**Background**

Our customers build small robot arms and legs in short series, run them in their own laboratories and warehouses, and repair them there. They want one joint that bolts in complete: an integrated planetary joint actuator with motor, planetary reducer and driver in one housing.

**Goals**

- Hold 4 kg at 0.3 m from the axis, up to 60 mm in front of the output face: 12 N m rated, 35 N m in short peaks.
- Turn without end, at 120 rpm under rated torque on 48 V and half that on 24 V, drawing 200 W at most.
- Have no more than 20 minutes of arc of play at the output.
- Know the output's angle within one turn at switch-on, without moving.
- Give way to a push by hand when the supply is off. The robot has rests to catch it.
- Let the customer change the electronics with hex keys and no soldering iron.

**Constraints**

- Mass 580 g; at most 90 mm across and 70 mm long.
- The fixed end enters a bracket bore of 63.5 mm, 18 mm deep. The bracket's front wall has a 50 mm opening and six M3 screws on a 56 mm circle.
- The output link brings six M4 screws and three 4 mm dowels, all on a 24 mm circle, and a 16 mm pilot.
- Supply and CAN arrive in one XT30 2+2 plug; setup is by USB-C. Both leave sideways, as another joint may stand close behind.
- Dry indoor use with floor dust. Grit must stay out of the gears and grease must stay in.
- 1,000 a year, at a works cost of €350.
- We are a precision engineering firm with turning, milling, grinding, gear cutting, sheet metal, moulding, printing and assembly. Regular suppliers cast, forge, heat-treat, coat, wind motors and populate boards.

**Design reasoning**

## What 4 kg at 0.3 m asks

The payload needs 4 × 9.81 × 0.3 = 11.8 N m, so the 12 N m rating is a holding load. Output power at speed is 12 × 12.6 rad/s = 151 W, which leaves 49 W for all losses.

At peak, the force at 0.3 m is 35 / 0.3 = 117 N. Acting 65 mm from the output bearing, it tilts the flange with 7.6 N m. With the joint's axis upright it is worse: the payload then hangs 0.3 m to the side, and its full 11.8 N m tilts the bearing. At 120 rpm the payload also pulls outward with 4 × 12.6² × 0.3 = 190 N, which adds 12.4 N m when it turns above the bearing. The 7.6 N m of a braking peak acts square to both, which makes √(24.2² + 7.6²) = 25 N m.

## Two small stages in front of a flat motor

| Choice | Taken | Alternative | Why it loses |
|---|---|---|---|
| Reduction | two 5:1 stages | one 25:1 stage | an 18-tooth sun needs a 432-tooth ring, 259 mm at module 0.6 |
| | | one 5:1 stage | the motor must peak above 7 N m |
| Motor | outer rotor, gap at 60 mm | inner rotor in the same 68 mm | the 11.5 mm deep stator leaves a 45 mm gap: (45/60)² = 0.56 of the torque |
| Output bearing | one crossed roller, 5 mm wide | two 40 × 50 × 6 ball bearings | at least 7 mm longer |
| Housings | machined from bar, tube and plate | die-cast | dies are spread over 1,000 a year, and the seats still need turning |

The 48 mm ring gears cannot enter the stator's 37 mm bore, so they lie in front of it. The output stage fills the 63 mm nose, which the bracket takes in anyway. The input stage sits in the stator plate behind it.

## Motor torque and voltage

I estimate 88% gear efficiency. The rotor then needs 12 / 25 / 0.88 = 0.55 N m rated and 1.6 N m at peak, which is what the bought 60 × 10 mm stator is wound for. There is no spare torque.

At 120 rpm the rotor turns at 3,000 rpm. With 78 rpm a volt, that is 38.5 V of back-EMF; I estimate 42 V with losses, of about 45.6 V available. On 24 V the margin almost vanishes.

The stator is bonded and keyed on an aluminium hub of the stator plate, which leads its heat to the bracket. The rotor runs in two 688 bearings, loaded by a wave washer. The magnets stand in a comb in the aluminium hub, inside a steel yoke, 0.4 mm off the stator.

## Teeth, pins and play

Both stages use 18, 27 and 72 teeth of module 0.6, so one broach cuts both rings.

At peak, each output planet loads its pin with 35 / (3 × 0.0135) = 864 N. That is well beyond the static rating of a small 685 ball bearing, so these planets run on 8 mm wide drawn cup needles. An input planet brings only about 185 N, and there the 685 serves.

The input carrier has a single 6702 bearing. It can tilt in it, which lets the output sun centre itself between its planets.

Mesh play of 0.036 mm at the output and 0.05 mm at the input gives 0.036/13.5 + 0.05/13.5/5 = 0.0034 rad, or 12 minutes of arc. The output needles are drawn with 0.04 mm of play on their pins, which adds 0.04/13.5 = 0.003 rad, or 10 minutes. That makes 22, which is too much. Needles and pins paired to 0.02 mm would bring it to 17, and the input planets' bearings add a little.

Flank grinding would eat into the €350. Planets are case-hardened after hobbing, and their bores are then ground. The rings are cut from tempered tube and see no heat afterwards.

## Keeping grit out and grease in

A steel shield covers the output bearing's rollers and reaches under the turning retainer. The gaps are 0.1 and 0.2 mm axially and 0.25 mm radially, packed with grease. Sealed ball bearings and a slit rubber bush close the gear chamber toward the motor. The cap seats on the nose, not on the bearing; a picked shim takes up end play, so the mounting screws do not squeeze the outer ring.

## Knowing the angle at switch-on

One rotor turn is 360 / 25 = 14.4° at the output. A magnet on the shaft's end gives the angle within that turn. A two-pole ring magnet on the output carrier tells which turn it is, and may err by 7.2°. I estimate 3°. No cable crosses the turning joint.

## Leads that unplug

The driver lies across the rear, with both connectors at its rim. Three phase pins stand in a holder on the stator plate and pass through a slot in the motor housing; sockets on the driver go down on them.

Two sensor plugs go through that slot while it is empty. The larger is 5.4 × 2.5 mm, and the slot runs from R35.4 to R38.8: √(38.8² − 2.7²) − 35.4 − 2.5 = 0.8 mm of play. Their slack is looped under the cover's hood.

## Materials and processes

| Pieces | Material | Process and what it asks |
|---|---|---|
| Nose housing, stator plate, motor housing | 6061-T6 | turn the seats, mill the lobes, anodise; the nose's and the motor housing's seats in one chucking, the stator plate's from both sides |
| Bearing cap, retainer | 6061-T6 | turn from tube, drill, anodise |
| Rear cover | 6061-T6 | mill from plate in two set-ups, anodise |
| Output flange, carrier plate, input cage, rotor hub | 7075-T6 | turn; mill rooms and windows and ream dowel holes where needed |
| Input carrier | 42CrMo4 | turn, ream, broach the sun's seat |
| Ring gears | 42CrMo4, tempered | turn, broach right through, grind outside |
| Planets, output sun, sun shaft | 16MnCr5 | turn, hob, harden, grind; the hob needs a free run-out |
| Input planet pins | 42CrMo4, tempered | turn, grind |
| Rotor yoke | S355 | turn, zinc plate |
| Shield, shim | 301 strip | laser |
| Phase pin holder | phenolic laminate | mill from sheet |
| Lead bush | NBR | laser from sheet |
| Driver and encoder boards | FR4 | etch, place, reflow |

Stator, magnets, bearings, output planet pins, washers, dowels, screws, connectors and thermal pad are bought.

## Building it and opening it

1. Press the output ring into the nose over its key pins and screw in the encoder board.
2. Build the output carrier and slide it in from the front; add shim, shield, cap and retainer.
3. Build stator, input ring and input carrier on the stator plate, and screw it to the nose.
4. Guide the rotor in with a fixture, because its magnets pull hard.
5. Pass the sensor plugs through the motor housing, then lower it over the phase pins.
6. Fit driver and cover, calibrate and test.

To change the driver, undo four cover screws and four board screws, pull two plugs, peel off the tape that holds their leads and lift the board off its pins. The ring gears are pressed and bonded, so a worn ring means a new housing piece too.

## The brief, line by line

| Target | Verdict |
|---|---|
| 12 N m rated, 35 N m peak | to be tested; the motor just covers it, with no reserve |
| Peak strength | to be tested; estimates are 330 MPa at the output sun's roots and about 460 MPa at the output ring's |
| Payload 60 mm ahead | to be tested; worst in a braking peak at 120 rpm with the axis upright: 25 N m / 0.0455 m = 550 N on each side of the bearing, and the payload's weight and a side pull of √(190² + 117²) = 223 N besides |
| 120 rpm on 48 V, half on 24 V | to be tested; 24 V is the tight case |
| 200 W | to be tested; 173 W reaches the rotor, 27 W is left for motor and driver |
| Endless turning | met: no cable or stop limits the turn |
| Play of 20 minutes | **missed** as drawn: 12 + 10 = 22. Needles and pins must be paired to 0.02 mm of play, for about 17, to be tested; the model still has 0.04 mm |
| Angle at switch-on | to be tested; about 3° of the 7.2° allowed |
| Yields by hand | to be tested; there is no brake, so a raised arm falls on to its rests |
| Electronics changed without soldering | met for the driver; to be tested for the output encoder board, which is reached only by taking the joint apart |
| 580 g | **missed**: about 660 g by estimate; steel gears, magnets and the three-layer housing weigh too much. Before release some 80 g must come out. The lobes weigh under 40 g in all (5.1 cm² × 2.85 cm × 2.7 g/cm³) and the motor housing's wall is only 1.5 mm thick between them, so gear train and rotor must be lightened along with the housings, as far as strength, stiffness and the stator's heat path allow; if that falls short, the buyer must say whether a heavier joint will do. The model does not have this lightening yet |
| 90 × 70 mm | met: 80 mm across, 59.7 mm long |
| Bracket | met: 63 mm nose, free for 19.5 mm up to the heads of the housing screws; six M3 screws hold 6 × 2,200 N × 0.15 × 0.028 m = 55 N m by friction |
| Output link | met: six M4, three dowel holes and the 16 mm recess; recess and dowel holes are H7, with their axes in a zone of 0.02 mm, as the general tolerance would let their diameters vary by 0.2 and 0.1 mm either way |
| Plug, USB-C, sideways exit | met for types and direction; to be tested with the cable's power plug, as the connector stands only 0.2 mm off the motor housing's rear face |
| Grit and grease | to be tested; the labyrinth is not watertight, and the open port window lets dust reach the driver, so it needs a seal round both connectors, which is not in the model yet |
| €350 at 1,000 a year | not costed; machined housings, unground flanks, one ring broach and stock bearings serve it, but pieces, bought parts and assembly must be added up before release |

The sensor loops are also tight: they lie only 0.2 to 0.4 mm from cover and board, and must be taped down with care.

design.py (build123d, millimetres) builds the pieces and their assembly, and ends with product, the parts list, where each made piece names the folder of its shop programs. Its other words: bodies: what moves as one, the first standing still; joins: how the copies of a body hold; joints: a tree, each at 0 in the pose drawn; couples: gears, screws, belts and cables; cables: drawn only; order: each copy with the way it comes from, and how far; show: about six seconds of the product at work; stands: false if it is held, hung or bolted down; mounted: what a wall, door or bench holds; planet: wheels on a carrier; part_of: the larger machine; yearly: how many are made in a year; spec: the ratings, loads, sizes and flows of such a product; drives: what moves each axis; tools: tool points with their payload; tolerances: datums, sizes and fits that matter, by piece. Part 1 of 2:

FILE: design.py
"""Integrated planetary joint actuator: 6010 outer-rotor motor, two 5:1 stages, built-in driver, 24 to 48 V.

Stations (Z_...) run along the axis from the front face to the rear; angles start at the ports.
A turned piece is a section: its corners as (diameter, station, chamfer).
"""

import functools
import math

from build123d import *


# ---- Outside
BODY_D, VALLEY_D, NOSE_D, COVER_D = 80, 72, 63, 65
CAP_T, NOSE_L, FOOT_T, PLATE_T, HOUSING_L, COVER_H = 2, 20.5, 3, 6.5, 19, 8.4
Z_FOOT = CAP_T + NOSE_L
Z_PLATE = Z_FOOT + FOOT_T
Z_HOUSING = Z_PLATE + PLATE_T
Z_COVER = Z_HOUSING + HOUSING_L
LOBES = [(-5, 5), (26, 51), (74, 95), (115, 125), (145, 215), (235, 245), (265, 286), (309, 334)]
LOBE_ROOT_R, LOBE_CREST_R = 2.2, 0.6
SEAM, EDGE, LEAD = 0.2, 0.5, 0.3  # chamfers: at seams, on outer rims, as lead-ins
PORT_ROLL = 10

# ---- Screws and pins. Every screw goes in with medium thread lock.
PITCH = {2: 0.4, 2.5: 0.45, 3: 0.5, 4: 0.7}
CLEARANCE = {2: 2.4, 2.5: 2.9, 3: 3.3}
SUNK_HEAD_D = {2: 4.48, 2.5: 5.6}  # ISO 10642
CAP_HEAD_D = {2: 3.8, 3: 5.5}  # ISO 4762
DRILL_POINT = 140
BODY_PCD = 74
FRONT_SCREWS, REAR_SCREWS = range(0, 360, 40), range(30, 360, 60)
MOUNT_PCD, MOUNT_DEPTH = 56, 6  # the fixed face: 6 x M3
MOUNT_HOLES, CAP_SCREWS = range(30, 360, 60), range(60, 360, 120)
SUNK_SCREW_L, RETAINER_SCREW_L = 8, 6
PIN_D, PIN_L, SHORT_PIN_L, PIN_SLIP_D = 2, 8, 6, 2.1  # dowels that key the rings and the stator
KEY_SEAT_D = 2.05  # a ring's key pins are bonded to both ring and housing, so that no play is left
DOWEL_ANGLE, DOWEL_L, DOWEL_PROUD = 47, 10, 1.5  # clocks the three lobed layers

# ---- Output face: 6 x M4 and 3 dowel holes on one circle, round a pilot recess
FLANGE_D, FLANGE_PROUD, RECESS_D, RECESS_DEPTH = 30, 0.3, 16, 3
FLANGE_PCD, FLANGE_THREAD_DEPTH, FLANGE_DOWEL_D, FLANGE_DOWEL_DEPTH = 24, 6, 4, 5
FLANGE_HOLES, FLANGE_DOWELS = range(30, 360, 60), range(60, 360, 120)
RETAINER_D, RETAINER_PCD, RETAINER_SCREWS, CAP_BORE = 44, 36, range(45, 360, 90), 47

# ---- Bearings as (bore, outside, width)
# The ball bearings are sealed, and keep the gears' grease from the motor.
OUTPUT_BEARING, CARRIER_BEARING, ROTOR_BEARING, PLANET_BEARING = (40, 51, 5), (15, 21, 4), (8, 16, 5), (5, 11, 5)
NEEDLE_BEARING = (6, 10, 8)  # HK 0608: its drawn cup is the needles' raceway
JOURNAL_PRESS, CUP_PRESS = 0.005, 0.01  # the middles of the bands k5 and N6
CLOSE_BOND = 0.02  # play of a bonded bearing ring
# A steel shield covers the output bearing's rollers and reaches under the retainer: a labyrinth of two turns, packed with grease.
SHIELD_D, SHIELD_BORE, SHIELD_T, RETAINER_BOSS_D, LABYRINTH_GAP = OUTPUT_BEARING[1] - 0.1, 42.7, 0.2, 42.2, 0.2
# The cap seats on the nose. The shim behind the shield is picked, in steps of 0.01, to take up the outer ring's end play without squeezing it.
BEARING_SHIM_T = 0.1
NIP = 0.15  # the retainer bears on the inner ring, this far off the flange

# ---- Gears: two stages of 1 + 72 / 18 = 5
MODULE, PRESSURE_ANGLE = 0.6, 20
# Each tooth is thinned by this: 0.036 of play in an output mesh, 0.05 in an input mesh, 12 minutes of arc at the output.
BACKLASH, INPUT_PLANET_BACKLASH, SPLINE_PLAY = 0.018, 0.032, 0.02
RING_SHRINK = 0.014  # pressing a ring in narrows the room between its teeth
SUN_TEETH, PLANET_TEETH, RING_TEETH = 18, 27, 72
STAGE_RATIO = 1 + RING_TEETH / SUN_TEETH
ORBIT_D = MODULE * (SUN_TEETH + PLANET_TEETH)
SUN_D, PLANET_D = MODULE * (SUN_TEETH + 2), MODULE * (PLANET_TEETH + 2)
RING_ADDENDUM = 0.75  # in modules: a ring's tips are short, to keep off the root fillets of the hobbed planets
RING_D, RING_BORE, RING_KEY_PCD, RING_GUIDE_D = 48, MODULE * (RING_TEETH - 2 * RING_ADDENDUM), 48.8, 48.2
PLANETS, PILLARS, RING_KEYS = range(0, 360, 120), range(60, 360, 120), (2.5, 122.5, 242.5)
OUTPUT_FACE, INPUT_FACE = 8, 5
OUTPUT_PIN_D, INPUT_PIN_D = NEEDLE_BEARING[0], PLANET_BEARING[0]
NEEDLE_PLAY = 0.04
OUTPUT_PIN_L, PIN_MOUTH_D = 14, OUTPUT_PIN_D + 2 * LEAD
PIN_END_D = 4  # an input planet's pin is stepped at both ends, and so shut in between carrier and cage
PIN_END_MOUTH_D, PIN_END_PLAY = PIN_END_D + 2 * SEAM, 0.1
WASHER_D, SHIM_D, WASHER_T, END_PLAY = 12, 7, 0.25, 0.2
SUN_WASHER, SUN_WASHER_PROUD, SUN_END_PLAY = (4, 8, 1), 0.1, 0.3  # the output sun's stop in the flange, inside its teeth
PLANET_ROOM_D, SUN_ROOM_D, PILLAR_R = 18.6, 14, 0.8
PRESS, LIGHT_PRESS, BOND = 0.08, 0.02, 0.04  # on the diameter: interference of large and small press fits, play of bonded seats
PLANET_SEAT_D, CUP_SEAT_D = PLANET_BEARING[1] + CLOSE_BOND, NEEDLE_BEARING[1] - CUP_PRESS
PIN_SEAT_D, PIN_GUIDE_D = OUTPUT_PIN_D - LIGHT_PRESS, OUTPUT_PIN_D + 0.02  # each planet pin is pressed in at its front end, and slips in at its rear
PIN_PRESSED_D, PIN_SLIPPED_D = PIN_END_D + LIGHT_PRESS, PIN_END_D - 0.02

# ---- Stations of the gear train
Z_OUTPUT_BEARING = CAP_T + SHIELD_T + BEARING_SHIM_T
Z_SHOULDER = Z_OUTPUT_BEARING + OUTPUT_BEARING[2]
Z_OUTPUT_FLOOR, Z_OUTPUT_RING = 8.3, 8.5
Z_OUTPUT_PLATE = Z_OUTPUT_FLOOR + OUTPUT_FACE + 2 * WASHER_T + END_PLAY
OUTPUT_PLATE_T, OUTPUT_PLATE_D, OUTPUT_PLATE_BORE, OUTPUT_SCREW_PCD = 2, 39, 17, 29
OUTPUT_SHOULDER_D, OUTPUT_PILLAR_D = 43, 39
Z_OUTPUT_PIN = 4.8
Z_CARRIER_HUB, Z_CARRIER, CARRIER_T, CARRIER_D, CARRIER_HUB_D = 17.5, 19.5, 2.4, 34, 15
CARRIER_WINDOWS, CARRIER_WINDOW_D, CARRIER_WINDOW_PCD = range(30, 360, 60), 5.5, 25
Z_INPUT_FLOOR = Z_CARRIER + CARRIER_T
Z_CAGE_PLATE = Z_INPUT_FLOOR + INPUT_FACE + 2 * WASHER_T + END_PLAY
CAGE_PLATE_T, CAGE_BORE, CAGE_SHOULDER_D, CAGE_PILLAR_D = 1.6, 12.8, 16.6, 33
Z_INPUT_RING, INPUT_RING_L = 22.2, 5.5
Z_CARRIER_BEARING = 29.4  # the input carrier's only bearing: it tilts in it, and so lets the output sun float between its planets
Z_SUN_WASHER = Z_OUTPUT_FLOOR + SUN_WASHER_PROUD - SUN_WASHER[2]
Z_OUTPUT_SUN, SUN_BORE = Z_OUTPUT_FLOOR + SUN_WASHER_PROUD + SUN_END_PLAY, 6
Z_FRONT_BEARING, Z_REAR_BEARING = 34.4, 44.6
Z_ROTOR_HUB = Z_FRONT_BEARING + ROTOR_BEARING[2]
Z_SHAFT_END = Z_REAR_BEARING + ROTOR_BEARING[2]
SHAFT_NECK_D, SHAFT_BORE, SHAFT_BORE_DEPTH, KEY_W, KEY_L, KEY_SUNK = 9.2, 5.5, 11, 2, 4, 1.2
Z_KEY = (Z_ROTOR_HUB + Z_REAR_BEARING) / 2
KEYWAY_TO = ROTOR_BEARING[0] / 2 + 1
WAVE_WASHER_BORE, WAVE_ROOM, WAVE_FREE = 12.6, 0.7, 1.3  # about 10 N on both rotor bearings

# ---- Motor: 24 slots, 28 poles
STATOR_D, STATOR_BORE, STACK_L, SLOTS = 60, 37, 10, 24
STATOR_BACK_D, TOOTH_W, SHOE_T, SLOT_GAP, END_TURN = 42, 2.8, 1.2, 1.8, 2
Z_STATOR, STATOR_KEY_ANGLE = 33.4, 90
POLES, AIR_GAP, MAGNET_ARC = 28, 0.4, 10.5
MAGNET_BORE = STATOR_D + 2 * AIR_GAP
YOKE_BORE, ROTOR_D, YOKE_L = 65, 68, 13.2
YOKE_STEP_D, YOKE_STEP_L = 66.6, 1.1  # the yoke's mouth runs inside the stator plate's spigot
Z_ROTOR_RIM, Z_ROTOR_WEB, Z_ROTOR_END = Z_STATOR + STACK_L, 45.9, 47.4
MAGNET_ANGLES = [k * 360 / POLES for k in range(POLES)]
COMB_W, COMB_D = 1.1, YOKE_BORE - 0.2  # the magnets stand on the hub's rim, between the teeth of its comb
ROTOR_RIM_BORE, ROTOR_CUP_D, ROTOR_CUP_BORE, ROTOR_BOSS_D, Z_ROTOR_CUP = 61.6, 25, 21.6, 14, 42.3
WINDOWS, WINDOW_D, WINDOW_PCD = range(0, 360, 45), 13, 43
SENSOR_MAGNET_D, SENSOR_MAGNET_T, SENSOR_MAGNET_SUNK = 6, 2.5, 0.8  # magnetised across its diameter
RING_MAGNET, Z_RING_MAGNET = (37, 41, 3), 17.8  # magnetised across its diameter too

# ---- Inside of the housings
NOSE_BORE, HOUSING_BORE, SPIGOT_BORE, SPIGOT_L, PILOT_PLAY = 59, 69, 67.4, 2, 0.04
SPIGOT_D = HOUSING_BORE - 0.01  # 0 to 0.04 of play: it lines up the rotor's two bearings
NOSE_PILOT_D = NOSE_BORE - 0.03  # it grows by 0.02 when the input ring is pressed in
Z_NOSE_STEP, NOSE_LIP_BORE, Z_KEY_FLOOR = 18.4, 45.4, 15.5
HALL_ANGLES, HALL_ROOM_W, HALL_ROOM_D = (135, 225), 6.5, 57.6  # the output encoder's sensors lie close behind the ring gear
LOBE_HOLE_DEPTH = 16  # lightens the motor housing behind each front screw
WEB_T, Z_HUB_WEB, HUB_WEB_D, HUB_SHOULDER_D, HUB_BORE, Z_HUB_END, Z_HUB_FLOOR = 1.6, 29.3, 52.6, 39.6, 33.4, 42.4, 35.2
BEARING_BOSS_D, LIP_BORE, REAR_LIP_BORE, CAGE_ROOM_D = 20, 14.4, 11, 35.2
REAR_WALL_T, REAR_POCKET_D, REAR_POCKET_DEPTH = 3, 60, 1.4
LEAD_SLOT_PCD, LEAD_SLOT_W, LEAD_SLOT_HALF = 74.2, 3.4, 11.5  # the way of leads and plugs through the wide lobe: circle, width, half angle
Z_LEAD_NOTCH, LEAD_NOTCH_D, LEAD_NOTCH_R = 28, 77.2, 1.6
SENSOR_LEAD_PCD, SENSOR_LEAD_ANGLE, SENSOR_LEAD_D = 54, 165, 1.3
LEAD_PORT_PCD, LEAD_PORT, LEAD_PORT_R = 57, (3.6, 6.4), 1.6  # the output encoder's plug passes here
BUSH_T, BUSH_SQUEEZE, BUSH_SLIT = 2, 0.2, 0.15

# ---- The motor's plug: three pins in a holder that stands in the lead slot. The driver's sockets go down on them.
PHASE_X, PHASE_YS, PHASE_PIN_D, PHASE_PIN_L, Z_PHASE_PIN = -36.8, (-3.2, 0, 3.2), 1.2, 27, 28.6
HOLDER_T, HOLDER_W, HOLDER_PLAY, Z_HOLDER = 2.5, 10, 0.1, 26.6
HOLDER_FACE_X, GROOVE_W, SOLDER_BAY_W, SOLDER_BAY_L = -35.6, 1.3, 2.2, 4
PHASE_SOCKET_D, PHASE_SOCKET_L, PHASE_COLLAR_D, PHASE_COLLAR_T = 1.8, 3.4, 2.3, 0.4

# ---- Rear cover
COVER_WALL, LID_T, PORT_W = 1.2, 1.2, 31.4
EARS, EAR_D, EAR_SINK_D, EAR_SINK = range(45, 360, 90), 6, 4.2, 3.3
HOOD_W, COVER_FILLET = 20, 2.2
FET_X, FET_H, LEG_PITCH = -15, 1, 9.4  # the three half-bridges
PAD_AT, PAD_SIZE, PAD_T, PAD_SQUEEZED = (FET_X - 0.5, 0), (6, 28), 1.5, 1.1
RIB_AT, RIB_SIZE, RIB_GAP = (27.5, 7.6), (4, 8.8), 0.2  # backs the power connector, as the motor housing does on its other side

# ---- Boards
BOARD_T, BOARD_D, POST_H, POST_D, POST_PCD, POSTS = 1.6, 58, 2, 4.6, 51, (50, 130, 230, 310)
Z_BOARD = Z_COVER + POST_H
Z_BOARD_TOP = Z_BOARD + BOARD_T
BOARD_HOLE, BOARD_CORNER_R, BOARD_SCREW_L = 2.2, 0.6, 5
USB_W, USB_H, USB_L, USB_MOUTH, USB_Y = 8.94, 3.26, 7.3, 32.2, -7  # USB Type-C receptacle
USB_TAB_X, USB_TAB_Y = 31, -12.6
XT_W, XT_H, XT_L, XT_MOUTH, XT_Y = 13.8, 5.2, 10, 33.5, 8.2  # XT30 2+2 plug, sunk in the board's edge
XT_PIN_D, XT_PITCH, XT_PIN_Y, XT_TAIL_X, XT_HOLE = 2, 5, 4.3, 20.3, 1.9
CAN_Y, CAN_PITCH, CAN_TAILS_X, CAN_HOLE = 13.1, 1.7, (21.6, 19.4), 0.9
LUG_X, LUG_SPAN, LUG_W, LUG_HOLE, LUG_EAR_D, LUG_EAR_W = 24.4, 16.6, 0.7, 1.1, 61.6, 3  # its two anchor lugs
PHASE_TAB_D, PHASE_TAB_W, PHASE_HOLE = 77, 10.6, 1.9
SH_MOUTH, SH_L, SH_H, SH_Y = -26, 4.25, 2.9, 7.2  # JST SH sockets, 1 mm pitch
SENSOR_BOARD_T, SENSOR_BOARD_BORE, SENSOR_BOARD_D, SENSOR_BOARD_HALF = 1, 43, 58.4, 54
SENSOR_SCREW_PCD, SENSOR_SCREWS = 53.4, (148, 212)

# ---- Service loops of the sensor leads, one above the other under the hood: (x of the middle, diameter, radius of the bend out of the slot, station)
ENCODER_LOOP, THERMISTOR_LOOP, LOOP_Y = (-33, 9.6, 6, Z_BOARD_TOP + 2.6), (-31, 8, 4.8, Z_BOARD_TOP + 0.7), -0.6

# ---- Ratings
# The winding gives 0.15 N m an ampere (rms): rated torque at full speed takes 42 V between leads, and 200 W. At 24 V it runs half as fast.
RATED_NM, PEAK_NM, OUTPUT_RPM, VOLTS, WATTS = 12, 35, 120, 48, 200


def polar(d, angle):
    """The point at that angle on a circle of diameter d."""
    return d / 2 * math.cos(math.radians(angle)), d / 2 * math.sin(math.radians(angle))


def on_circle(d, angles, z=0):
    return [(*polar(d, a), z) for a in angles]


def measured_from(station, corners):
    """A section in the piece's own coordinates."""
    return [(c[0], c[1] - station, c[2] if len(c) > 2 else 0) for c in corners]


def chamfered(corners):
    """A section's outline as (radius, z), its chamfers cut."""
    points, outline = [Vector(d / 2, z) for d, z, _ in corners], []
    for k, (p, (_, _, c)) in enumerate(zip(points, corners)):
        ends = [p + (q - p).normalized() * c for q in (points[k - 1], points[(k + 1) % len(points)])] if c else [p]
        outline += [(q.X, q.Y) for q in ends]
    return outline


def section(corners):
    with BuildSketch(Plane.XZ) as half:
        Polygon(*chamfered(corners), align=None)
    return half.sketch


def sleeve(bore, d, length, inner=0, outer=0):
    """The section of a plain ring, with chamfers inside and outside."""
    return [(bore, 0, inner), (d, 0, outer), (d, length, outer), (bore, length, inner)]


def drilled(d, depth, way, mouth=0, thread=None):
    """What a drill takes out along +z (way 1) or -z (-1): mouth is the countersink's diameter, thread (size, depth) its tapped part."""
    top = thread[0] if thread else d
    corners = [(0, 0), (mouth, 0), (top, (mouth - top) / 2)] if mouth else [(0, 0), (top, 0)]
    corners += [(top, thread[1]), (d, thread[1])] if thread else []
    corners += [(d, depth), (0, depth + d / 2 / math.tan(math.radians(DRILL_POINT / 2)))]
    with BuildPart() as hole:
        revolve(section([(a, way * z, 0) for a, z in corners]), Axis.Z)
    return hole.part


def core_depth(size, depth):
    """How deep a blind thread is drilled."""
    return depth + 1.6 * PITCH[size]


def tapped(size, depth, way):
    return drilled(size - PITCH[size], core_depth(size, depth), way, thread=(size, depth))


def sunk(size, depth, way):
    return drilled(CLEARANCE[size], depth, way, mouth=SUNK_HEAD_D[size])


def arc_slot(d, width, start, end):
    with BuildSketch() as slot:
        SlotArc(Edge.make_circle(d / 2, start_angle=start, end_angle=end), width)
    return slot.sketch


def sector(bore, d, start, end):
    with BuildSketch() as part:
        with BuildLine():
            ThreePointArc(*(polar(d, a) for a in (start, (start + end) / 2, end)))
            Line(polar(d, end), polar(bore, end))
            ThreePointArc(*(polar(bore, a) for a in (end, (start + end) / 2, start)))
            Line(polar(bore, start), polar(d, start))
        make_face()
    return part.sketch


def at_radius(vertices, r):
    return [v for v in vertices if abs(math.hypot(v.X, v.Y) - r) < 0.01]


@functools.cache
def lobed_outline():
    with BuildSketch() as outline:
        with BuildLine():
            for (start, end), (following, _) in zip(LOBES, [*LOBES[1:], (LOBES[0][0] + 360, 0)]):
                Line(polar(VALLEY_D, start), polar(BODY_D, start))
                ThreePointArc(*(polar(BODY_D, a) for a in (start, (start + end) / 2, end)))
                Line(polar(BODY_D, end), polar(VALLEY_D, end))
                ThreePointArc(*(polar(VALLEY_D, a) for a in (end, (end + following) / 2, following)))
        make_face()
        fillet(at_radius(outline.vertices(), VALLEY_D / 2), LOBE_ROOT_R)
        fillet(at_radius(outline.vertices(), BODY_D / 2), LOBE_CREST_R)
    return outline.sketch


def lobed_layer(z, thickness):
    with BuildPart() as layer:
        extrude(lobed_outline().moved(Pos(Z=z)), thickness)
        chamfer(layer.edges().filter_by(Plane.XY), SEAM)
    return layer.part


def tooth_arcs(teeth, thinned, addendum, dedendum):
    """The outline of a spur gear as arcs of three points each: involute flanks, tips and round roots. A tooth lies on +x."""
    pitch_d, alpha = MODULE * teeth, math.radians(PRESSURE_ANGLE)
    base_d, tip_d, root_d = pitch_d * math.cos(alpha), pitch_d + 2 * MODULE * addendum, pitch_d - 2 * MODULE * dedendum
    involute = lambda a: math.tan(a) - a
    half = lambda d: math.degrees((math.pi * MODULE / 2 - thinned) / pitch_d + involute(alpha) - involute(math.acos(base_d / d)))
    foot_d, step, arcs = max(base_d, root_d + MODULE / 3), 360 / teeth, []
    flank = (foot_d, foot_d + 0.4 * (tip_d - foot_d), tip_d)
    for a in (k * step for k in range(teeth)):
        arcs += [[polar(d, a - half(d)) for d in flank],
                 [polar(tip_d, a + side * half(tip_d)) for side in (-1, 0, 1)],
                 [polar(d, a + half(d)) for d in reversed(flank)],
                 [polar(foot_d, a + half(foot_d)), polar(root_d, a + step / 2), polar(foot_d, a + step - half(foot_d))]]
    return arcs


def toothed(arcs):
    return Face(Wire([Edge.make_three_point_arc(*arc) for arc in arcs]))


def spur_arcs(teeth, backlash):
    return tooth_arcs(teeth, backlash, 1, 1.25)


RING_ARCS = tooth_arcs(RING_TEETH, -BACKLASH - RING_SHRINK, 1.25, 1.25)  # the room between the teeth of either ring
SPLINE_ARCS = tooth_arcs(SUN_TEETH, -SPLINE_PLAY, 1.05, 1.1)  # the input carrier's seat for the output sun


def pillar_outline(d):
    """The three pillars that stand between a carrier's planets."""
    with BuildSketch() as pillars:
        Circle(d / 2)
        Circle(SUN_ROOM_D / 2, mode=Mode.SUBTRACT)
        with Locations(on_circle(ORBIT_D, PLANETS)):
            Circle(PLANET_ROOM_D / 2, mode=Mode.SUBTRACT)
        fillet(pillars.vertices(), PILLAR_R)
    return pillars.sketch


def lead_slot():
    return arc_slot(LEAD_SLOT_PCD, LEAD_SLOT_W, 180 - LEAD_SLOT_HALF, 180 + LEAD_SLOT_HALF)


def lead_notch():
    """Opens the stator plate's rim in front of the lead slot."""
    with BuildSketch() as notch:
        add(sector(SPIGOT_BORE - 6, LEAD_NOTCH_D, 177 - LEAD_SLOT_HALF, 183 + LEAD_SLOT_HALF))
        fillet(notch.vertices(), LEAD_NOTCH_R)
    return notch.sketch


def lead_port(more=0):
    with BuildSketch() as port:
        RectangleRounded(LEAD_PORT[0] + more, LEAD_PORT[1] + more, LEAD_PORT_R + more / 2)
    return port.sketch


LEAD_PORT_PLACE = Rot(Z=SENSOR_LEAD_ANGLE) * Pos(X=LEAD_PORT_PCD / 2)


def holder_seat():
    """The pocket for the foot of the phase pins' holder."""
    with BuildSketch() as seat:
        with Locations((HOLDER_FACE_X - HOLDER_T / 2, 0)):
            RectangleRounded(HOLDER_T + 2 * HOLDER_PLAY, HOLDER_W + 1.4, 1.1)
    return seat.sketch


# ================================================================ Housings

# The output ring slides through a loose guide, finds its key pins, and only then meets its press seat.
Z_NOSE = CAP_T
NOSE = measured_from(Z_NOSE, [
    (OUTPUT_BEARING[1], Z_NOSE, LEAD), (NOSE_D, Z_NOSE, SEAM), (NOSE_D, Z_FOOT), (BODY_D, Z_FOOT), (BODY_D, Z_PLATE),
    (NOSE_BORE, Z_PLATE, LEAD), (NOSE_BORE, Z_NOSE_STEP), (NOSE_LIP_BORE, Z_NOSE_STEP), (NOSE_LIP_BORE, Z_OUTPUT_PLATE),
    (RING_D, Z_OUTPUT_PLATE), (RING_D, Z_OUTPUT_RING + LEAD), (RING_GUIDE_D, Z_OUTPUT_RING), (RING_GUIDE_D, Z_SHOULDER, SEAM),
    (OUTPUT_BEARING[1], Z_SHOULDER)])
CAP_THREAD_DEPTH, SENSOR_THREAD_DEPTH = SUNK_SCREW_L - CAP_T + 0.7, BOARD_SCREW_L - SENSOR_BOARD_T + 0.6
Z_HALL_ROOM = Z_OUTPUT_PLATE - 0.1


def hall_rooms():
    with BuildSketch() as rooms:
        with Locations([Rot(Z=a) * Pos(X=(HALL_ROOM_D + RING_BORE) / 4 - 0.5) for a in HALL_ANGLES]):
            RectangleRounded((HALL_ROOM_D - RING_BORE) / 2 + 1, HALL_ROOM_W, 1.6)
    return rooms.sketch


def make_nose_housing():
    step, foot, rear = Z_NOSE_STEP - Z_NOSE, Z_FOOT - Z_NOSE, Z_PLATE - Z_NOSE
    with BuildPart() as nose:
        add(lobed_layer(foot, FOOT_T))
        Cylinder(NOSE_D / 2, foot, align=(Align.CENTER, Align.CENTER, Align.MIN))
        revolve(section(NOSE), Axis.Z, mode=Mode.INTERSECT)
        with Locations(on_circle(BODY_PCD, FRONT_SCREWS, foot)):
            Hole(CLEARANCE[3] / 2)
        with Locations(on_circle(MOUNT_PCD, MOUNT_HOLES)):
            add(tapped(3, MOUNT_DEPTH, 1), mode=Mode.SUBTRACT)
        with Locations(on_circle(MOUNT_PCD, CAP_SCREWS)):
            add(tapped(2.5, CAP_THREAD_DEPTH, 1), mode=Mode.SUBTRACT)
        with Locations(on_circle(SENSOR_SCREW_PCD, SENSOR_SCREWS, step)):
            add(tapped(2, SENSOR_THREAD_DEPTH, -1), mode=Mode.SUBTRACT)
        with Locations(on_circle(RING_KEY_PCD, RING_KEYS)):
            Hole(KEY_SEAT_D / 2, Z_KEY_FLOOR - Z_NOSE)
        with Locations(on_circle(BODY_PCD, [DOWEL_ANGLE], rear)):
            add(drilled(PIN_SLIP_D, DOWEL_PROUD + 0.2, -1), mode=Mode.SUBTRACT)
        extrude(hall_rooms().moved(Pos(Z=step)), Z_HALL_ROOM - Z_NOSE_STEP, mode=Mode.SUBTRACT)
    return nose.part


CAP = [(CAP_BORE, 0, LEAD), (NOSE_D, 0, EDGE), (NOSE_D, CAP_T, SEAM), (CAP_BORE, CAP_T, SEAM)]


def make_bearing_cap():
    with BuildPart() as cap:
        revolve(section(CAP), Axis.Z)
        with Locations(on_circle(MOUNT_PCD, MOUNT_HOLES)):
            Hole(CLEARANCE[3] / 2)
        with Locations(on_circle(MOUNT_PCD, CAP_SCREWS)):
            add(sunk(2.5, CAP_T, 1), mode=Mode.SUBTRACT)
    return cap.part


def make_bearing_shield():
    with BuildPart() as shield:
        revolve(section(sleeve(SHIELD_BORE, SHIELD_D, SHIELD_T)), Axis.Z)
    return shield.part


def make_bearing_shim():
    with BuildPart() as shim:
        revolve(section(sleeve(CAP_BORE, SHIELD_D, BEARING_SHIM_T)), Axis.Z)
    return shim.part


Z_RING_FLOOR = Z_INPUT_RING + INPUT_RING_L
Z_CAGE_ROOM, Z_LIP = Z_CARRIER_BEARING + 0.3, Z_CARRIER_BEARING + CARRIER_BEARING[2]
STATOR_SEAT_D, CARRIER_SEAT_D, Z_SPIGOT = STATOR_BORE - BOND, CARRIER_BEARING[1] + CLOSE_BOND, Z_HOUSING + SPIGOT_L
STATOR_PLATE = measured_from(Z_PLATE, [
    (RING_D, Z_INPUT_RING, LEAD), (NOSE_PILOT_D, Z_INPUT_RING, LEAD), (NOSE_PILOT_D, Z_PLATE), (BODY_D, Z_PLATE),
    (BODY_D, Z_HOUSING), (SPIGOT_D, Z_HOUSING), (SPIGOT_D, Z_SPIGOT, LEAD), (SPIGOT_BORE, Z_SPIGOT),
    (HUB_SHOULDER_D, Z_STATOR), (STATOR_SEAT_D, Z_STATOR), (STATOR_SEAT_D, Z_HUB_END, LEAD),
    (HUB_BORE, Z_HUB_END, SEAM), (HUB_BORE, Z_ROTOR_HUB), (ROTOR_BEARING[1], Z_ROTOR_HUB, LEAD), (ROTOR_BEARING[1], Z_FRONT_BEARING),
    (LIP_BORE, Z_FRONT_BEARING), (LIP_BORE, Z_LIP + 0.2), (CARRIER_BEARING[1] - 2, Z_LIP + 0.2), (CARRIER_BEARING[1] - 2, Z_LIP),
    (CARRIER_SEAT_D, Z_LIP), (CARRIER_SEAT_D, Z_CAGE_ROOM, LEAD), (CAGE_ROOM_D, Z_CAGE_ROOM), (CAGE_ROOM_D, Z_RING_FLOOR),
    (RING_D, Z_RING_FLOOR)])
STATOR_KEY_PCD = STATOR_BORE + 0.4
# annular pockets from the rear: (bore, outside, station of the floor)
PLATE_POCKETS = [(HUB_SHOULDER_D, SPIGOT_BORE, Z_HUB_WEB), (HUB_WEB_D, SPIGOT_BORE, Z_PLATE + WEB_T), (BEARING_BOSS_D, HUB_BORE, Z_HUB_FLOOR)]


def make_stator_plate():
    with BuildPart() as plate:
        add(lobed_layer(0, PLATE_T))
        Cylinder(HOUSING_BORE / 2, 2 * (Z_HUB_END - Z_PLATE))
        revolve(section(STATOR_PLATE), Axis.Z, mode=Mode.INTERSECT)
        for bore, d, floor in PLATE_POCKETS:
            with BuildSketch(Plane.XY.offset(floor - Z_PLATE)):
                Circle(d / 2)
                Circle(bore / 2, mode=Mode.SUBTRACT)
            extrude(amount=Z_HUB_END - floor, mode=Mode.SUBTRACT)
        extrude(lead_notch().moved(Pos(Z=Z_LEAD_NOTCH - Z_PLATE)), PLATE_T, mode=Mode.SUBTRACT)
        with Locations(on_circle(BODY_PCD, [*FRONT_SCREWS, *REAR_SCREWS])):
            Hole(3 / 2)
        with Locations(on_circle(BODY_PCD, [DOWEL_ANGLE])):
            Hole(PIN_D / 2)
        extrude(holder_seat().moved(Pos(Z=Z_HOLDER - Z_PLATE)), Z_LEAD_NOTCH - Z_HOLDER, mode=Mode.SUBTRACT)
        extrude(lead_port().moved(Pos(Z=WEB_T) * LEAD_PORT_PLACE), Z_INPUT_RING - Z_PLATE - WEB_T, mode=Mode.SUBTRACT)
        with Locations(on_circle(RING_KEY_PCD, RING_KEYS, Z_INPUT_RING - Z_PLATE)):
            Hole(KEY_SEAT_D / 2, INPUT_RING_L - 0.5)
        with Locations(on_circle(STATOR_KEY_PCD, [STATOR_KEY_ANGLE], Z_HUB_END - Z_PLATE)):
            Hole(PIN_SLIP_D / 2, PIN_L)
    return plate.part


Z_SPRING_FLOOR = Z_SHAFT_END + WAVE_ROOM
MOTOR_HOUSING = measured_from(Z_HOUSING, [
    (HOUSING_BORE, Z_HOUSING, LEAD), (BODY_D, Z_HOUSING), (BODY_D, Z_COVER), (REAR_LIP_BORE, Z_COVER), (REAR_LIP_BORE, Z_SPRING_FLOOR),
    (ROTOR_BEARING[1], Z_SPRING_FLOOR), (ROTOR_BEARING[1], Z_REAR_BEARING, LEAD), (HOUSING_BORE, Z_REAR_BEARING)])


def rear_pocket():
    """The room under the driver: a pad for each post stands out from its rim, the bearing's boss in its middle."""
    with BuildSketch() as pocket:
        Circle(REAR_POCKET_D / 2)
        with Locations(on_circle(POST_PCD + POST_D, POSTS)):
            Circle(POST_D + 0.3, mode=Mode.SUBTRACT)
        fillet([v for v in at_radius(pocket.vertices(), REAR_POCKET_D / 2) if abs(v.Y) > 1], 3.2)
        Circle(BEARING_BOSS_D / 2, mode=Mode.SUBTRACT)
    return pocket.sketch


def posts():
    with BuildSketch() as tops:
        with Locations(on_circle(POST_PCD, POSTS)):
            Circle(POST_D / 2)
    return tops.sketch


def make_motor_housing():
    with BuildPart() as housing:
        add(lobed_layer(0, HOUSING_L))
        revolve(section(MOTOR_HOUSING), Axis.Z, mode=Mode.INTERSECT)
        with BuildSketch():
            Circle(HOUSING_BORE / 2)
            Circle(BEARING_BOSS_D / 2, mode=Mode.SUBTRACT)
        extrude(amount=HOUSING_L - REAR_WALL_T, mode=Mode.SUBTRACT)
        extrude(rear_pocket().moved(Pos(Z=HOUSING_L)), -REAR_POCKET_DEPTH, mode=Mode.SUBTRACT)
        extrude(posts().moved(Pos(Z=HOUSING_L)), POST_H)
        extrude(lead_slot(), HOUSING_L, mode=Mode.SUBTRACT)
        with Locations(on_circle(BODY_PCD, REAR_SCREWS)):
            Hole(CLEARANCE[3] / 2)
        with Locations(on_circle(BODY_PCD, FRONT_SCREWS)):
            add(drilled(CLEARANCE[3], LOBE_HOLE_DEPTH, 1), mode=Mode.SUBTRACT)
        with Locations(on_circle(COVER_D, EARS, HOUSING_L), on_circle(POST_PCD, POSTS, HOUSING_L)):
            Hole(2 / 2, REAR_WALL_T)
        with Locations(on_circle(BODY_PCD, [DOWEL_ANGLE])):
            add(drilled(PIN_SLIP_D, DOWEL_L - DOWEL_PROUD - PLATE_T + 0.5, 1), mode=Mode.SUBTRACT)
    return housing.part


def hooded(wall, ears):
    """The cover's outline, drawn in by wall: a disc and the hood over the leads, with the ears added or taken off."""
    with BuildSketch() as outline:
        Rectangle(BODY_D / 2, HOOD_W - 2 * wall, align=(Align.MAX, Align.CENTER))
        Circle(BODY_D / 2 - wall, mode=Mode.INTERSECT)
        Circle(COVER_D / 2 - wall)
        with Locations(on_circle(COVER_D, EARS)):
            Circle(EAR_D / 2, mode=ears)
        fillet([v for v in at_radius(outline.vertices(), COVER_D / 2 - wall) if abs(v.Y) > 1], COVER_FILLET)
        fillet([v for v in at_radius(outline.vertices(), BODY_D / 2 - wall) if abs(v.Y) > 1], 1.6)
    return outline.sketch


def pad_outline():
    with BuildSketch() as pad:
        with Locations(PAD_AT):
            RectangleRounded(*PAD_SIZE, 1)
    return pad.sketch


def rib_outline():
    with BuildSketch() as rib:
        with Locations(RIB_AT):
            RectangleRounded(*RIB_SIZE, 1)
    return rib.sketch


Z_PAD = Z_BOARD_TOP + FET_H
Z_PAD_BOSS = Z_PAD + PAD_SQUEEZED
Z_RIB = Z_BOARD + (BOARD_T + XT_H) / 2 + RIB_GAP


def make_rear_cover():
    room = COVER_H - LID_T
    with BuildPart() as cover:
        extrude(hooded(0, Mode.ADD), COVER_H)
        chamfer(cover.edges().group_by(Axis.Z)[-1], EDGE)
        extrude(hooded(COVER_WALL, Mode.SUBTRACT), room, mode=Mode.SUBTRACT)
        extrude(pad_outline().moved(Pos(Z=room)), Z_PAD_BOSS - Z_COVER - room)
        Box(BODY_D / 2, PORT_W, room, align=(Align.MIN, Align.CENTER, Align.MIN), mode=Mode.SUBTRACT)
        extrude(rib_outline().moved(Pos(Z=room)), Z_RIB - Z_COVER - room)
        with Locations(on_circle(COVER_D, EARS, COVER_H)):
            CounterBoreHole(CLEARANCE[2] / 2, EAR_SINK_D / 2, EAR_SINK)
    return cover.part


# ================================================================ Output stage

Z_FLANGE, Z_JOURNAL = -FLANGE_PROUD, Z_OUTPUT_BEARING + NIP
OUTPUT_FLANGE = measured_from(Z_FLANGE, [
    (0, Z_FLANGE + RECESS_DEPTH), (RECESS_D, Z_FLANGE + RECESS_DEPTH), (RECESS_D, Z_FLANGE, LEAD), (FLANGE_D - PILOT_PLAY, Z_FLANGE, LEAD),
    (FLANGE_D - PILOT_PLAY, Z_JOURNAL), (OUTPUT_BEARING[0], Z_JOURNAL, LEAD), (OUTPUT_BEARING[0], Z_SHOULDER), (OUTPUT_SHOULDER_D, Z_SHOULDER),
    (OUTPUT_SHOULDER_D, Z_OUTPUT_FLOOR), (OUTPUT_PILLAR_D, Z_OUTPUT_FLOOR), (OUTPUT_PILLAR_D, Z_OUTPUT_PLATE), (0, Z_OUTPUT_PLATE)])
PIN_SEAT_DEPTH, RETAINER_THREAD_DEPTH = Z_OUTPUT_FLOOR - Z_OUTPUT_PIN + 0.8, RETAINER_SCREW_L - Z_JOURNAL + 0.6
PILLAR_THREAD_DEPTH, SUN_WASHER_SEAT_D = SUNK_SCREW_L - OUTPUT_PLATE_T + 0.7, SUN_WASHER[1] + 0.1


def make_output_flange():
    floor, top = Z_OUTPUT_FLOOR - Z_FLANGE, Z_OUTPUT_PLATE - Z_FLANGE
    with BuildPart() as flange:
        revolve(section(OUTPUT_FLANGE), Axis.Z)
        split(bisect_by=Plane.XY.offset(floor), keep=Keep.BOTTOM)
        extrude(pillar_outline(OUTPUT_PILLAR_D).moved(Pos(Z=floor)), top - floor)
        with Locations(on_circle(FLANGE_PCD, FLANGE_HOLES)):
            add(tapped(4, FLANGE_THREAD_DEPTH, 1), mode=Mode.SUBTRACT)
        with Locations(on_circle(FLANGE_PCD, FLANGE_DOWELS)):
            add(drilled(FLANGE_DOWEL_D, FLANGE_DOWEL_DEPTH, 1, FLANGE_DOWEL_D + 2 * LEAD), mode=Mode.SUBTRACT)
        with Locations(on_circle(RETAINER_PCD, RETAINER_SCREWS, Z_JOURNAL - Z_FLANGE)):
            add(tapped(2, RETAINER_THREAD_DEPTH, 1), mode=Mode.SUBTRACT)
        with Locations(on_circle(ORBIT_D, PLANETS, floor)):
            add(drilled(PIN_SEAT_D, PIN_SEAT_DEPTH, -1, PIN_MOUTH_D), mode=Mode.SUBTRACT)
        with Locations((0, 0, Z_SUN_WASHER - Z_FLANGE)):
            Cylinder(SUN_WASHER_SEAT_D / 2, SUN_WASHER[2], align=(Align.CENTER, Align.CENTER, Align.MIN), mode=Mode.SUBTRACT)
        with Locations(on_circle(OUTPUT_SCREW_PCD, PILLARS, top)):
            add(tapped(2.5, PILLAR_THREAD_DEPTH, -1), mode=Mode.SUBTRACT)
    return flange.part


RETAINER = [(FLANGE_D, 0, SEAM), (RETAINER_D, 0, LEAD), (RETAINER_D, CAP_T - LABYRINTH_GAP, 0.1), (RETAINER_BOSS_D, CAP_T - LABYRINTH_GAP, 0),
            (RETAINER_BOSS_D, Z_OUTPUT_BEARING, 0.1), (FLANGE_D, Z_OUTPUT_BEARING, SEAM)]


def make_bearing_retainer():
    with BuildPart() as retainer:
        revolve(section(RETAINER), Axis.Z)
        with Locations(on_circle(RETAINER_PCD, RETAINER_SCREWS)):
            add(sunk(2, Z_OUTPUT_BEARING, 1), mode=Mode.SUBTRACT)
    return retainer.part


RING_MAGNET_SEAT_D, Z_PLATE_BACK = RING_MAGNET[0] - BOND, Z_OUTPUT_PLATE + OUTPUT_PLATE_T
OUTPUT_PLATE = measured_from(Z_OUTPUT_PLATE, [
    (OUTPUT_PLATE_BORE, Z_OUTPUT_PLATE, SEAM), (OUTPUT_PLATE_D, Z_OUTPUT_PLATE, SEAM), (OUTPUT_PLATE_D, Z_RING_MAGNET), (RING_MAGNET_SEAT_D, Z_RING_MAGNET),
    (RING_MAGNET_SEAT_D, Z_PLATE_BACK, LEAD), (OUTPUT_PLATE_BORE, Z_PLATE_BACK, SEAM)])


def make_output_plate():
    with BuildPart() as plate:
        revolve(section(OUTPUT_PLATE), Axis.Z)
        with Locations(on_circle(ORBIT_D, PLANETS)):
            add(drilled(PIN_GUIDE_D, OUTPUT_PLATE_T, 1, PIN_MOUTH_D), mode=Mode.SUBTRACT)
        with Locations(on_circle(OUTPUT_SCREW_PCD, PILLARS, OUTPUT_PLATE_T)):
            add(sunk(2.5, OUTPUT_PLATE_T, -1), mode=Mode.SUBTRACT)
    return plate.part


def ring_blank(length):
    return sleeve(RING_BORE, RING_D + PRESS, length, SEAM, LEAD)


def ring_gear(length):
    with BuildPart() as ring:
        revolve(section(ring_blank(length)), Axis.Z)
        extrude(toothed(RING_ARCS), length, mode=Mode.SUBTRACT)
        with Locations(on_circle(RING_KEY_PCD, RING_KEYS)):
            Hole(KEY_SEAT_D / 2)
    return ring.part


OUTPUT_RING_L = Z_OUTPUT_PLATE - Z_OUTPUT_RING


def make_output_ring_gear():
    return ring_gear(OUTPUT_RING_L)


def make_input_ring_gear():
    return ring_gear(INPUT_RING_L)


def planet_blank(bore, face):
    return sleeve(bore, PLANET_D, face, SEAM, LEAD)


def spur_gear(blank, arcs, length):
    with BuildPart() as gear:
        revolve(section(blank), Axis.Z)
        extrude(toothed(arcs), length, mode=Mode.INTERSECT)
    return gear.part


def make_output_planet_gear():
    return spur_gear(planet_blank(CUP_SEAT_D, OUTPUT_FACE), spur_arcs(PLANET_TEETH, BACKLASH), OUTPUT_FACE)


def make_input_planet_gear():
    return spur_gear(planet_blank(PLANET_SEAT_D, INPUT_FACE), spur_arcs(PLANET_TEETH, INPUT_PLANET_BACKLASH), INPUT_FACE)


OUTPUT_SUN_L = Z_INPUT_FLOOR - Z_OUTPUT_SUN
OUTPUT_SUN = sleeve(SUN_BORE, SUN_D, OUTPUT_SUN_L, 0, LEAD)


def make_output_sun_gear():
    return spur_gear(OUTPUT_SUN, spur_arcs(SUN_TEETH, BACKLASH), OUTPUT_SUN_L)


# ================================================================ Input stage

SPLINE_PILOT_D = 9.4
INPUT_CARRIER = measured_from(Z_CARRIER, [
    (SPLINE_PILOT_D, Z_CARRIER_HUB, LEAD), (CARRIER_HUB_D, Z_CARRIER_HUB, LEAD), (CARRIER_HUB_D, Z_CARRIER), (CARRIER_D, Z_CARRIER, SEAM),
    (CARRIER_D, Z_INPUT_FLOOR, SEAM), (SPLINE_PILOT_D, Z_INPUT_FLOOR, LEAD)])


def make_input_carrier():
    with BuildPart() as carrier:
        revolve(section(INPUT_CARRIER), Axis.Z)
        extrude(toothed(SPLINE_ARCS), CARRIER_T + 1, both=True, mode=Mode.SUBTRACT)
        with Locations(on_circle(ORBIT_D, PLANETS, CARRIER_T)):
            add(drilled(PIN_END_D, CARRIER_T, -1, PIN_END_MOUTH_D), mode=Mode.SUBTRACT)
        with Locations(on_circle(ORBIT_D, PILLARS)):
            add(sunk(2.5, CARRIER_T, 1), mode=Mode.SUBTRACT)
        with Locations(on_circle(CARRIER_WINDOW_PCD, CARRIER_WINDOWS)):
            Hole(CARRIER_WINDOW_D / 2)
    return carrier.part


Z_CAGE_BACK, CAGE_JOURNAL_D = Z_CAGE_PLATE + CAGE_PLATE_T, CARRIER_BEARING[0] + JOURNAL_PRESS
INPUT_CAGE = measured_from(Z_INPUT_FLOOR, [
    (CAGE_BORE, Z_INPUT_FLOOR), (CARRIER_D, Z_INPUT_FLOOR), (CARRIER_D, Z_CAGE_BACK, SEAM), (CAGE_SHOULDER_D, Z_CAGE_BACK),
    (CAGE_SHOULDER_D, Z_CARRIER_BEARING), (CAGE_JOURNAL_D, Z_CARRIER_BEARING), (CAGE_JOURNAL_D, Z_LIP - 0.2, LEAD), (CAGE_BORE, Z_LIP - 0.2, LEAD)])


def make_input_cage():
    floor = Z_CAGE_PLATE - Z_INPUT_FLOOR
    with BuildPart() as cage:
        revolve(section(INPUT_CAGE), Axis.Z)
        split(bisect_by=Plane.XY.offset(floor), keep=Keep.TOP)
        extrude(pillar_outline(CAGE_PILLAR_D), floor)
        with Locations(on_circle(ORBIT_D, PLANETS, floor)):
            add(drilled(PIN_END_D, CAGE_PLATE_T, 1, PIN_END_MOUTH_D), mode=Mode.SUBTRACT)
        with Locations(on_circle(ORBIT_D, PILLARS)):
            Hole(2.5 / 2)
    return cage.part


Z_PIN_SHOULDER = Z_CAGE_PLATE - PIN_END_PLAY
INPUT_PIN = measured_from(Z_CARRIER, [
    (0, Z_CARRIER), (PIN_PRESSED_D, Z_CARRIER, SEAM), (PIN_PRESSED_D, Z_INPUT_FLOOR), (INPUT_PIN_D, Z_INPUT_FLOOR), (INPUT_PIN_D, Z_PIN_SHOULDER),
    (PIN_SLIPPED_D, Z_PIN_SHOULDER), (PIN_SLIPPED_D, Z_CAGE_BACK, SEAM), (0, Z_CAGE_BACK)])


def make_input_planet_pin():
    with BuildPart() as planet_pin:
        revolve(section(INPUT_PIN), Axis.Z)
    return planet_pin.part


# ================================================================ Motor

MAGNET_SEAT_D, JOURNAL_D = SENSOR_MAGNET_D + 0.05, ROTOR_BEARING[0] + JOURNAL_PRESS

SUN_SHAFT = measured_from(Z_INPUT_RING, [
    (0, Z_INPUT_RING), (SUN_D, Z_INPUT_RING, LEAD), (SUN_D, Z_RING_FLOOR, LEAD), (SHAFT_NECK_D, Z_RING_FLOOR), (SHAFT_NECK_D, Z_FRONT_BEARING),
    (JOURNAL_D, Z_FRONT_BEARING), (JOURNAL_D, Z_SHAFT_END, LEAD), (MAGNET_SEAT_D, Z_SHAFT_END),
    (MAGNET_SEAT_D, Z_SHAFT_END - SENSOR_MAGNET_SUNK), (0, Z_SHAFT_END - SENSOR_MAGNET_SUNK)])
KEY_FLOOR = ROTOR_BEARING[0] / 2 - KEY_SUNK


def make_sun_shaft():
    with BuildPart() as shaft:
        revolve(section(SUN_SHAFT), Axis.Z)
        with BuildSketch():
            Circle(SUN_D)
            add(toothed(spur_arcs(SUN_TEETH, BACKLASH)), mode=Mode.SUBTRACT)
        extrude(amount=INPUT_RING_L, mode=Mode.SUBTRACT)
        with BuildSketch(Plane.YZ.offset(KEY_FLOOR)):
            with Locations((0, Z_KEY - Z_INPUT_RING)):
                SlotOverall(KEY_L, KEY_W, rotation=90)
        extrude(amount=KEY_W, mode=Mode.SUBTRACT)
        add(drilled(SHAFT_BORE, SHAFT_BORE_DEPTH, 1), mode=Mode.SUBTRACT)
    return shaft.part


RACE_SHOULDER_D, Z_CUP_FLOOR, Z_YOKE_END = 10.9, Z_REAR_BEARING - 0.6, Z_STATOR + YOKE_L
HUB_SEAT_D, YOKE_SEAT_D = ROTOR_BEARING[0] - LIGHT_PRESS, YOKE_BORE + PRESS  # the yoke stays tight at the ends of both bands
ROTOR_HUB = measured_from(Z_ROTOR_HUB, [
    (HUB_SEAT_D, Z_ROTOR_HUB, LEAD), (RACE_SHOULDER_D, Z_ROTOR_HUB), (RACE_SHOULDER_D, Z_ROTOR_HUB + 0.5), (ROTOR_BOSS_D, Z_ROTOR_HUB + 0.5, LEAD),
    (ROTOR_BOSS_D, Z_ROTOR_CUP), (COMB_D, Z_ROTOR_CUP, LEAD), (COMB_D, Z_ROTOR_RIM), (YOKE_SEAT_D, Z_ROTOR_RIM + 0.5),
    (YOKE_SEAT_D, Z_YOKE_END), (ROTOR_D, Z_YOKE_END), (ROTOR_D, Z_ROTOR_END, SEAM), (ROTOR_CUP_BORE, Z_ROTOR_END, LEAD),
    (ROTOR_CUP_BORE, Z_REAR_BEARING), (HUB_SEAT_D, Z_REAR_BEARING)])


def make_rotor_hub():
    with BuildPart() as hub:
        revolve(section(ROTOR_HUB), Axis.Z)
        with BuildSketch(Plane.XY.offset(Z_ROTOR_WEB - Z_ROTOR_HUB)):
            Circle(ROTOR_RIM_BORE / 2)
            Circle(ROTOR_CUP_D / 2, mode=Mode.SUBTRACT)
        extrude(amount=Z_ROTOR_CUP - Z_ROTOR_WEB, mode=Mode.SUBTRACT)
        with BuildSketch(Plane.XY.offset(Z_ROTOR_RIM - Z_ROTOR_HUB)):
            Circle(ROTOR_D / 2)
            Circle(MAGNET_BORE / 2, mode=Mode.SUBTRACT)
            with PolarLocations(COMB_D / 2, POLES, 180 / POLES):
                Rectangle(COMB_D - MAGNET_BORE + 2, COMB_W, mode=Mode.SUBTRACT)
        extrude(amount=Z_ROTOR_CUP - Z_ROTOR_RIM, mode=Mode.SUBTRACT)
        with BuildSketch(Plane.XY.offset(Z_CUP_FLOOR - Z_ROTOR_HUB)):
            Circle(ROTOR_CUP_BORE / 2)
            Circle(RACE_SHOULDER_D / 2, mode=Mode.SUBTRACT)
        extrude(amount=Z_REAR_BEARING - Z_CUP_FLOOR, mode=Mode.SUBTRACT)
        with Locations(on_circle(WINDOW_PCD, WINDOWS)):
            Hole(WINDOW_D / 2)
        Box(KEYWAY_TO, KEY_W, Z_ROTOR_END - Z_ROTOR_HUB, align=(Align.MIN, Align.CENTER, Align.MIN), mode=Mode.SUBTRACT)
    return hub.part


YOKE = [(YOKE_BORE, 0, SEAM), (YOKE_STEP_D, 0, SEAM), (YOKE_STEP_D, YOKE_STEP_L, 0), (ROTOR_D, YOKE_STEP_L, SEAM), (ROTOR_D, YOKE_L, SEAM), (YOKE_BORE, YOKE_L, LEAD)]


def make_rotor_yoke():
    with BuildPart() as yoke:
        revolve(section(YOKE), Axis.Z)
    return yoke.part


def make_rotor_magnet():
    with BuildPart() as magnet:
        extrude(sector(MAGNET_BORE, YOKE_BORE - BOND, -MAGNET_ARC / 2, MAGNET_ARC / 2), STACK_L)
    return magnet.part


def make_stator_core():
    with BuildPart() as core:
        with BuildSketch():
            Circle(STATOR_D / 2)
            Circle(STATOR_D / 2 - SHOE_T, mode=Mode.SUBTRACT)
            with PolarLocations(STATOR_D / 2, SLOTS, 180 / SLOTS):
                Rectangle(4 * SHOE_T, SLOT_GAP, mode=Mode.SUBTRACT)
            with PolarLocations((STATOR_D + STATOR_BACK_D - SHOE_T - 1) / 4, SLOTS):
                Rectangle((STATOR_D - STATOR_BACK_D - SHOE_T + 1) / 2, TOOTH_W)
            Circle(STATOR_BACK_D / 2)
            Circle(STATOR_BORE / 2, mode=Mode.SUBTRACT)
            with Locations(polar(STATOR_KEY_PCD, STATOR_KEY_ANGLE)):
                Circle(PIN_SLIP_D / 2, mode=Mode.SUBTRACT)
        extrude(amount=STACK_L)
    return core.part


COIL_FROM, COIL_TO, LINK_D = STATOR_BACK_D / 2 + 0.2, STATOR_D / 2 - SHOE_T - 0.3, 1.2


def make_stator_winding():
    """A coil on each tooth, and the ring of links that joins them in three phases."""
    with BuildPart() as coil:
        for r in (COIL_FROM, COIL_TO):
            with BuildSketch(Plane.YZ.offset(r)):
                with Locations((0, STACK_L / 2)):
                    RectangleRounded(2 * r * math.tan(math.pi / SLOTS) - 0.4, STACK_L + 2 * END_TURN, END_TURN)
        loft()
        Box(STATOR_D, TOOTH_W, STACK_L, align=(Align.MIN, Align.CENTER, Align.MIN), mode=Mode.SUBTRACT)
    with BuildPart() as winding:
        with PolarLocations(0, SLOTS):
            add(coil.part)
        with BuildSketch(Plane.XY.offset(-END_TURN - 0.6)):
            Circle(COIL_FROM + 0.4 + LINK_D)
            Circle(COIL_FROM + 0.4, mode=Mode.SUBTRACT)
        extrude(amount=LINK_D)
    return winding.part


THERMISTOR_SIZE = (3, 1.6, 1.2)


def make_thermistor():
    with BuildPart() as bead:
        Box(*THERMISTOR_SIZE, align=(Align.CENTER, Align.CENTER, Align.MAX))
        fillet(bead.edges().filter_by(Axis.X), 0.4)
    return bead.part


HOLDER_L, GROOVE_DEPTH = Z_COVER - Z_HOLDER, HOLDER_FACE_X - PHASE_X + GROOVE_W / 2


def holder_outline():
    """Lying flat: its length along +x from the foot, tapered at the head to find the lead slot."""
    with BuildSketch() as outline:
        Rectangle(HOLDER_L, HOLDER_W, align=(Align.MIN, Align.CENTER))
        chamfer(outline.vertices().group_by(Axis.X)[-1], EDGE)
    return outline.sketch


def holder_grooves():
    """A groove for each pin, with a bay at its foot for the soldered lead."""
    start = Z_PHASE_PIN - Z_HOLDER - GROOVE_W / 2
    with BuildSketch() as grooves:
        with Locations([(start, y) for y in PHASE_YS]):
            with Locations((HOLDER_L / 2, 0)):
                SlotOverall(HOLDER_L, GROOVE_W)
            with Locations((GROOVE_W + SOLDER_BAY_L / 2, 0)):
                RectangleRounded(SOLDER_BAY_L, SOLDER_BAY_W, 0.6)
    return grooves.sketch


def make_phase_pin_holder():
    with BuildPart() as holder:
        extrude(holder_outline(), -HOLDER_T)
        extrude(holder_grooves(), -GROOVE_DEPTH, mode=Mode.SUBTRACT)
    return holder.part


def make_phase_socket():
    """A pin receptacle, with its collar under the board."""
    bore = PHASE_PIN_D - LIGHT_PRESS
    return turned([(bore, -PHASE_COLLAR_T, 0.35), (PHASE_COLLAR_D, -PHASE_COLLAR_T, 0), (PHASE_COLLAR_D, 0, 0), (PHASE_SOCKET_D, 0, 0),
                   (PHASE_SOCKET_D, PHASE_SOCKET_L - PHASE_COLLAR_T, 0.1), (bore, PHASE_SOCKET_L - PHASE_COLLAR_T, 0)])


# ================================================================ Boards and plugs

XT_BACK = XT_MOUTH - XT_L
XT_PINS = [(XT_TAIL_X, XT_PIN_Y + k * XT_PITCH) for k in (0, 1)]
CAN_PINS = [(x, CAN_Y) for x in CAN_TAILS_X]
PHASE_PINS = [(PHASE_X, y) for y in PHASE_YS]
LUGS = [(LUG_X, XT_Y + side * LUG_SPAN / 2) for side in (-1, 1)]


def driver_outline():
    notch = XT_W + 0.4
    with BuildSketch() as outline:
        with Locations((0, XT_Y + notch / 2)):
            Rectangle(LUG_EAR_D / 2, LUG_EAR_W, align=Align.MIN)
        Circle(LUG_EAR_D / 2, mode=Mode.INTERSECT)
        Rectangle(PHASE_TAB_D, PHASE_TAB_W, align=(Align.MAX, Align.CENTER))
        Circle(PHASE_TAB_D / 2, mode=Mode.INTERSECT)
        Circle(BOARD_D / 2)
        with Locations((0, USB_TAB_Y)):
            Rectangle(USB_TAB_X, XT_Y - USB_TAB_Y, align=Align.MIN)
        with Locations((XT_BACK - 0.2, XT_Y)):
            Rectangle(XT_L, notch, align=(Align.MIN, Align.CENTER), mode=Mode.SUBTRACT)
        fillet([v for v in outline.vertices() if abs(v.Y) > 0.1], BOARD_CORNER_R)
    return outline.sketch


def make_driver_board():
    with BuildPart() as board:
        extrude(driver_outline(), BOARD_T)
        for places, d in ((on_circle(POST_PCD, POSTS), BOARD_HOLE), (XT_PINS, XT_HOLE), (CAN_PINS, CAN_HOLE), (LUGS, LUG_HOLE), (PHASE_PINS, PHASE_HOLE)):
            with Locations(places):
                Hole(d / 2)
    return board.part


def sensor_outline():
    with BuildSketch() as outline:
        add(sector(SENSOR_BOARD_BORE, SENSOR_BOARD_D, 180 - SENSOR_BOARD_HALF, 180 + SENSOR_BOARD_HALF))
        fillet(outline.vertices(), 1)
    return outline.sketch


def make_output_sensor_board():
    with BuildPart() as board:
        extrude(sensor_outline(), SENSOR_BOARD_T)
        with Locations(on_circle(SENSOR_SCREW_PCD, SENSOR_SCREWS)):
            Hole(BOARD_HOLE / 2)
    return board.part


def usb_face(x, wall):
    with BuildSketch(Plane.YZ.offset(x)) as face:
        with Locations((0, USB_H / 2)):
            RectangleRounded(USB_W - 2 * wall, USB_H - 2 * wall, 1.4 - wall)
    return face.sketch


def make_usb_shell():
    with BuildPart() as shell:
        extrude(usb_face(0, 0), -USB_L)
        extrude(usb_face(0, 0.3), -USB_L, mode=Mode.SUBTRACT)
    return shell.part


def make_usb_tongue():
    with BuildPart() as tongue:
        extrude(usb_face(-USB_L, 0.3 - LIGHT_PRESS / 2), 1.1)
        with Locations((-USB_L, 0, USB_H / 2)):
            Box(USB_L - 1, 6.7, 0.7, align=(Align.MIN, Align.CENTER, Align.CENTER))
    return tongue.part


XT_WALL, XT_FLOOR, XT_TAIL_D, CAN_PIN_W, TAIL_PROUD = 0.5, 3, 1.7, 0.6, 0.6
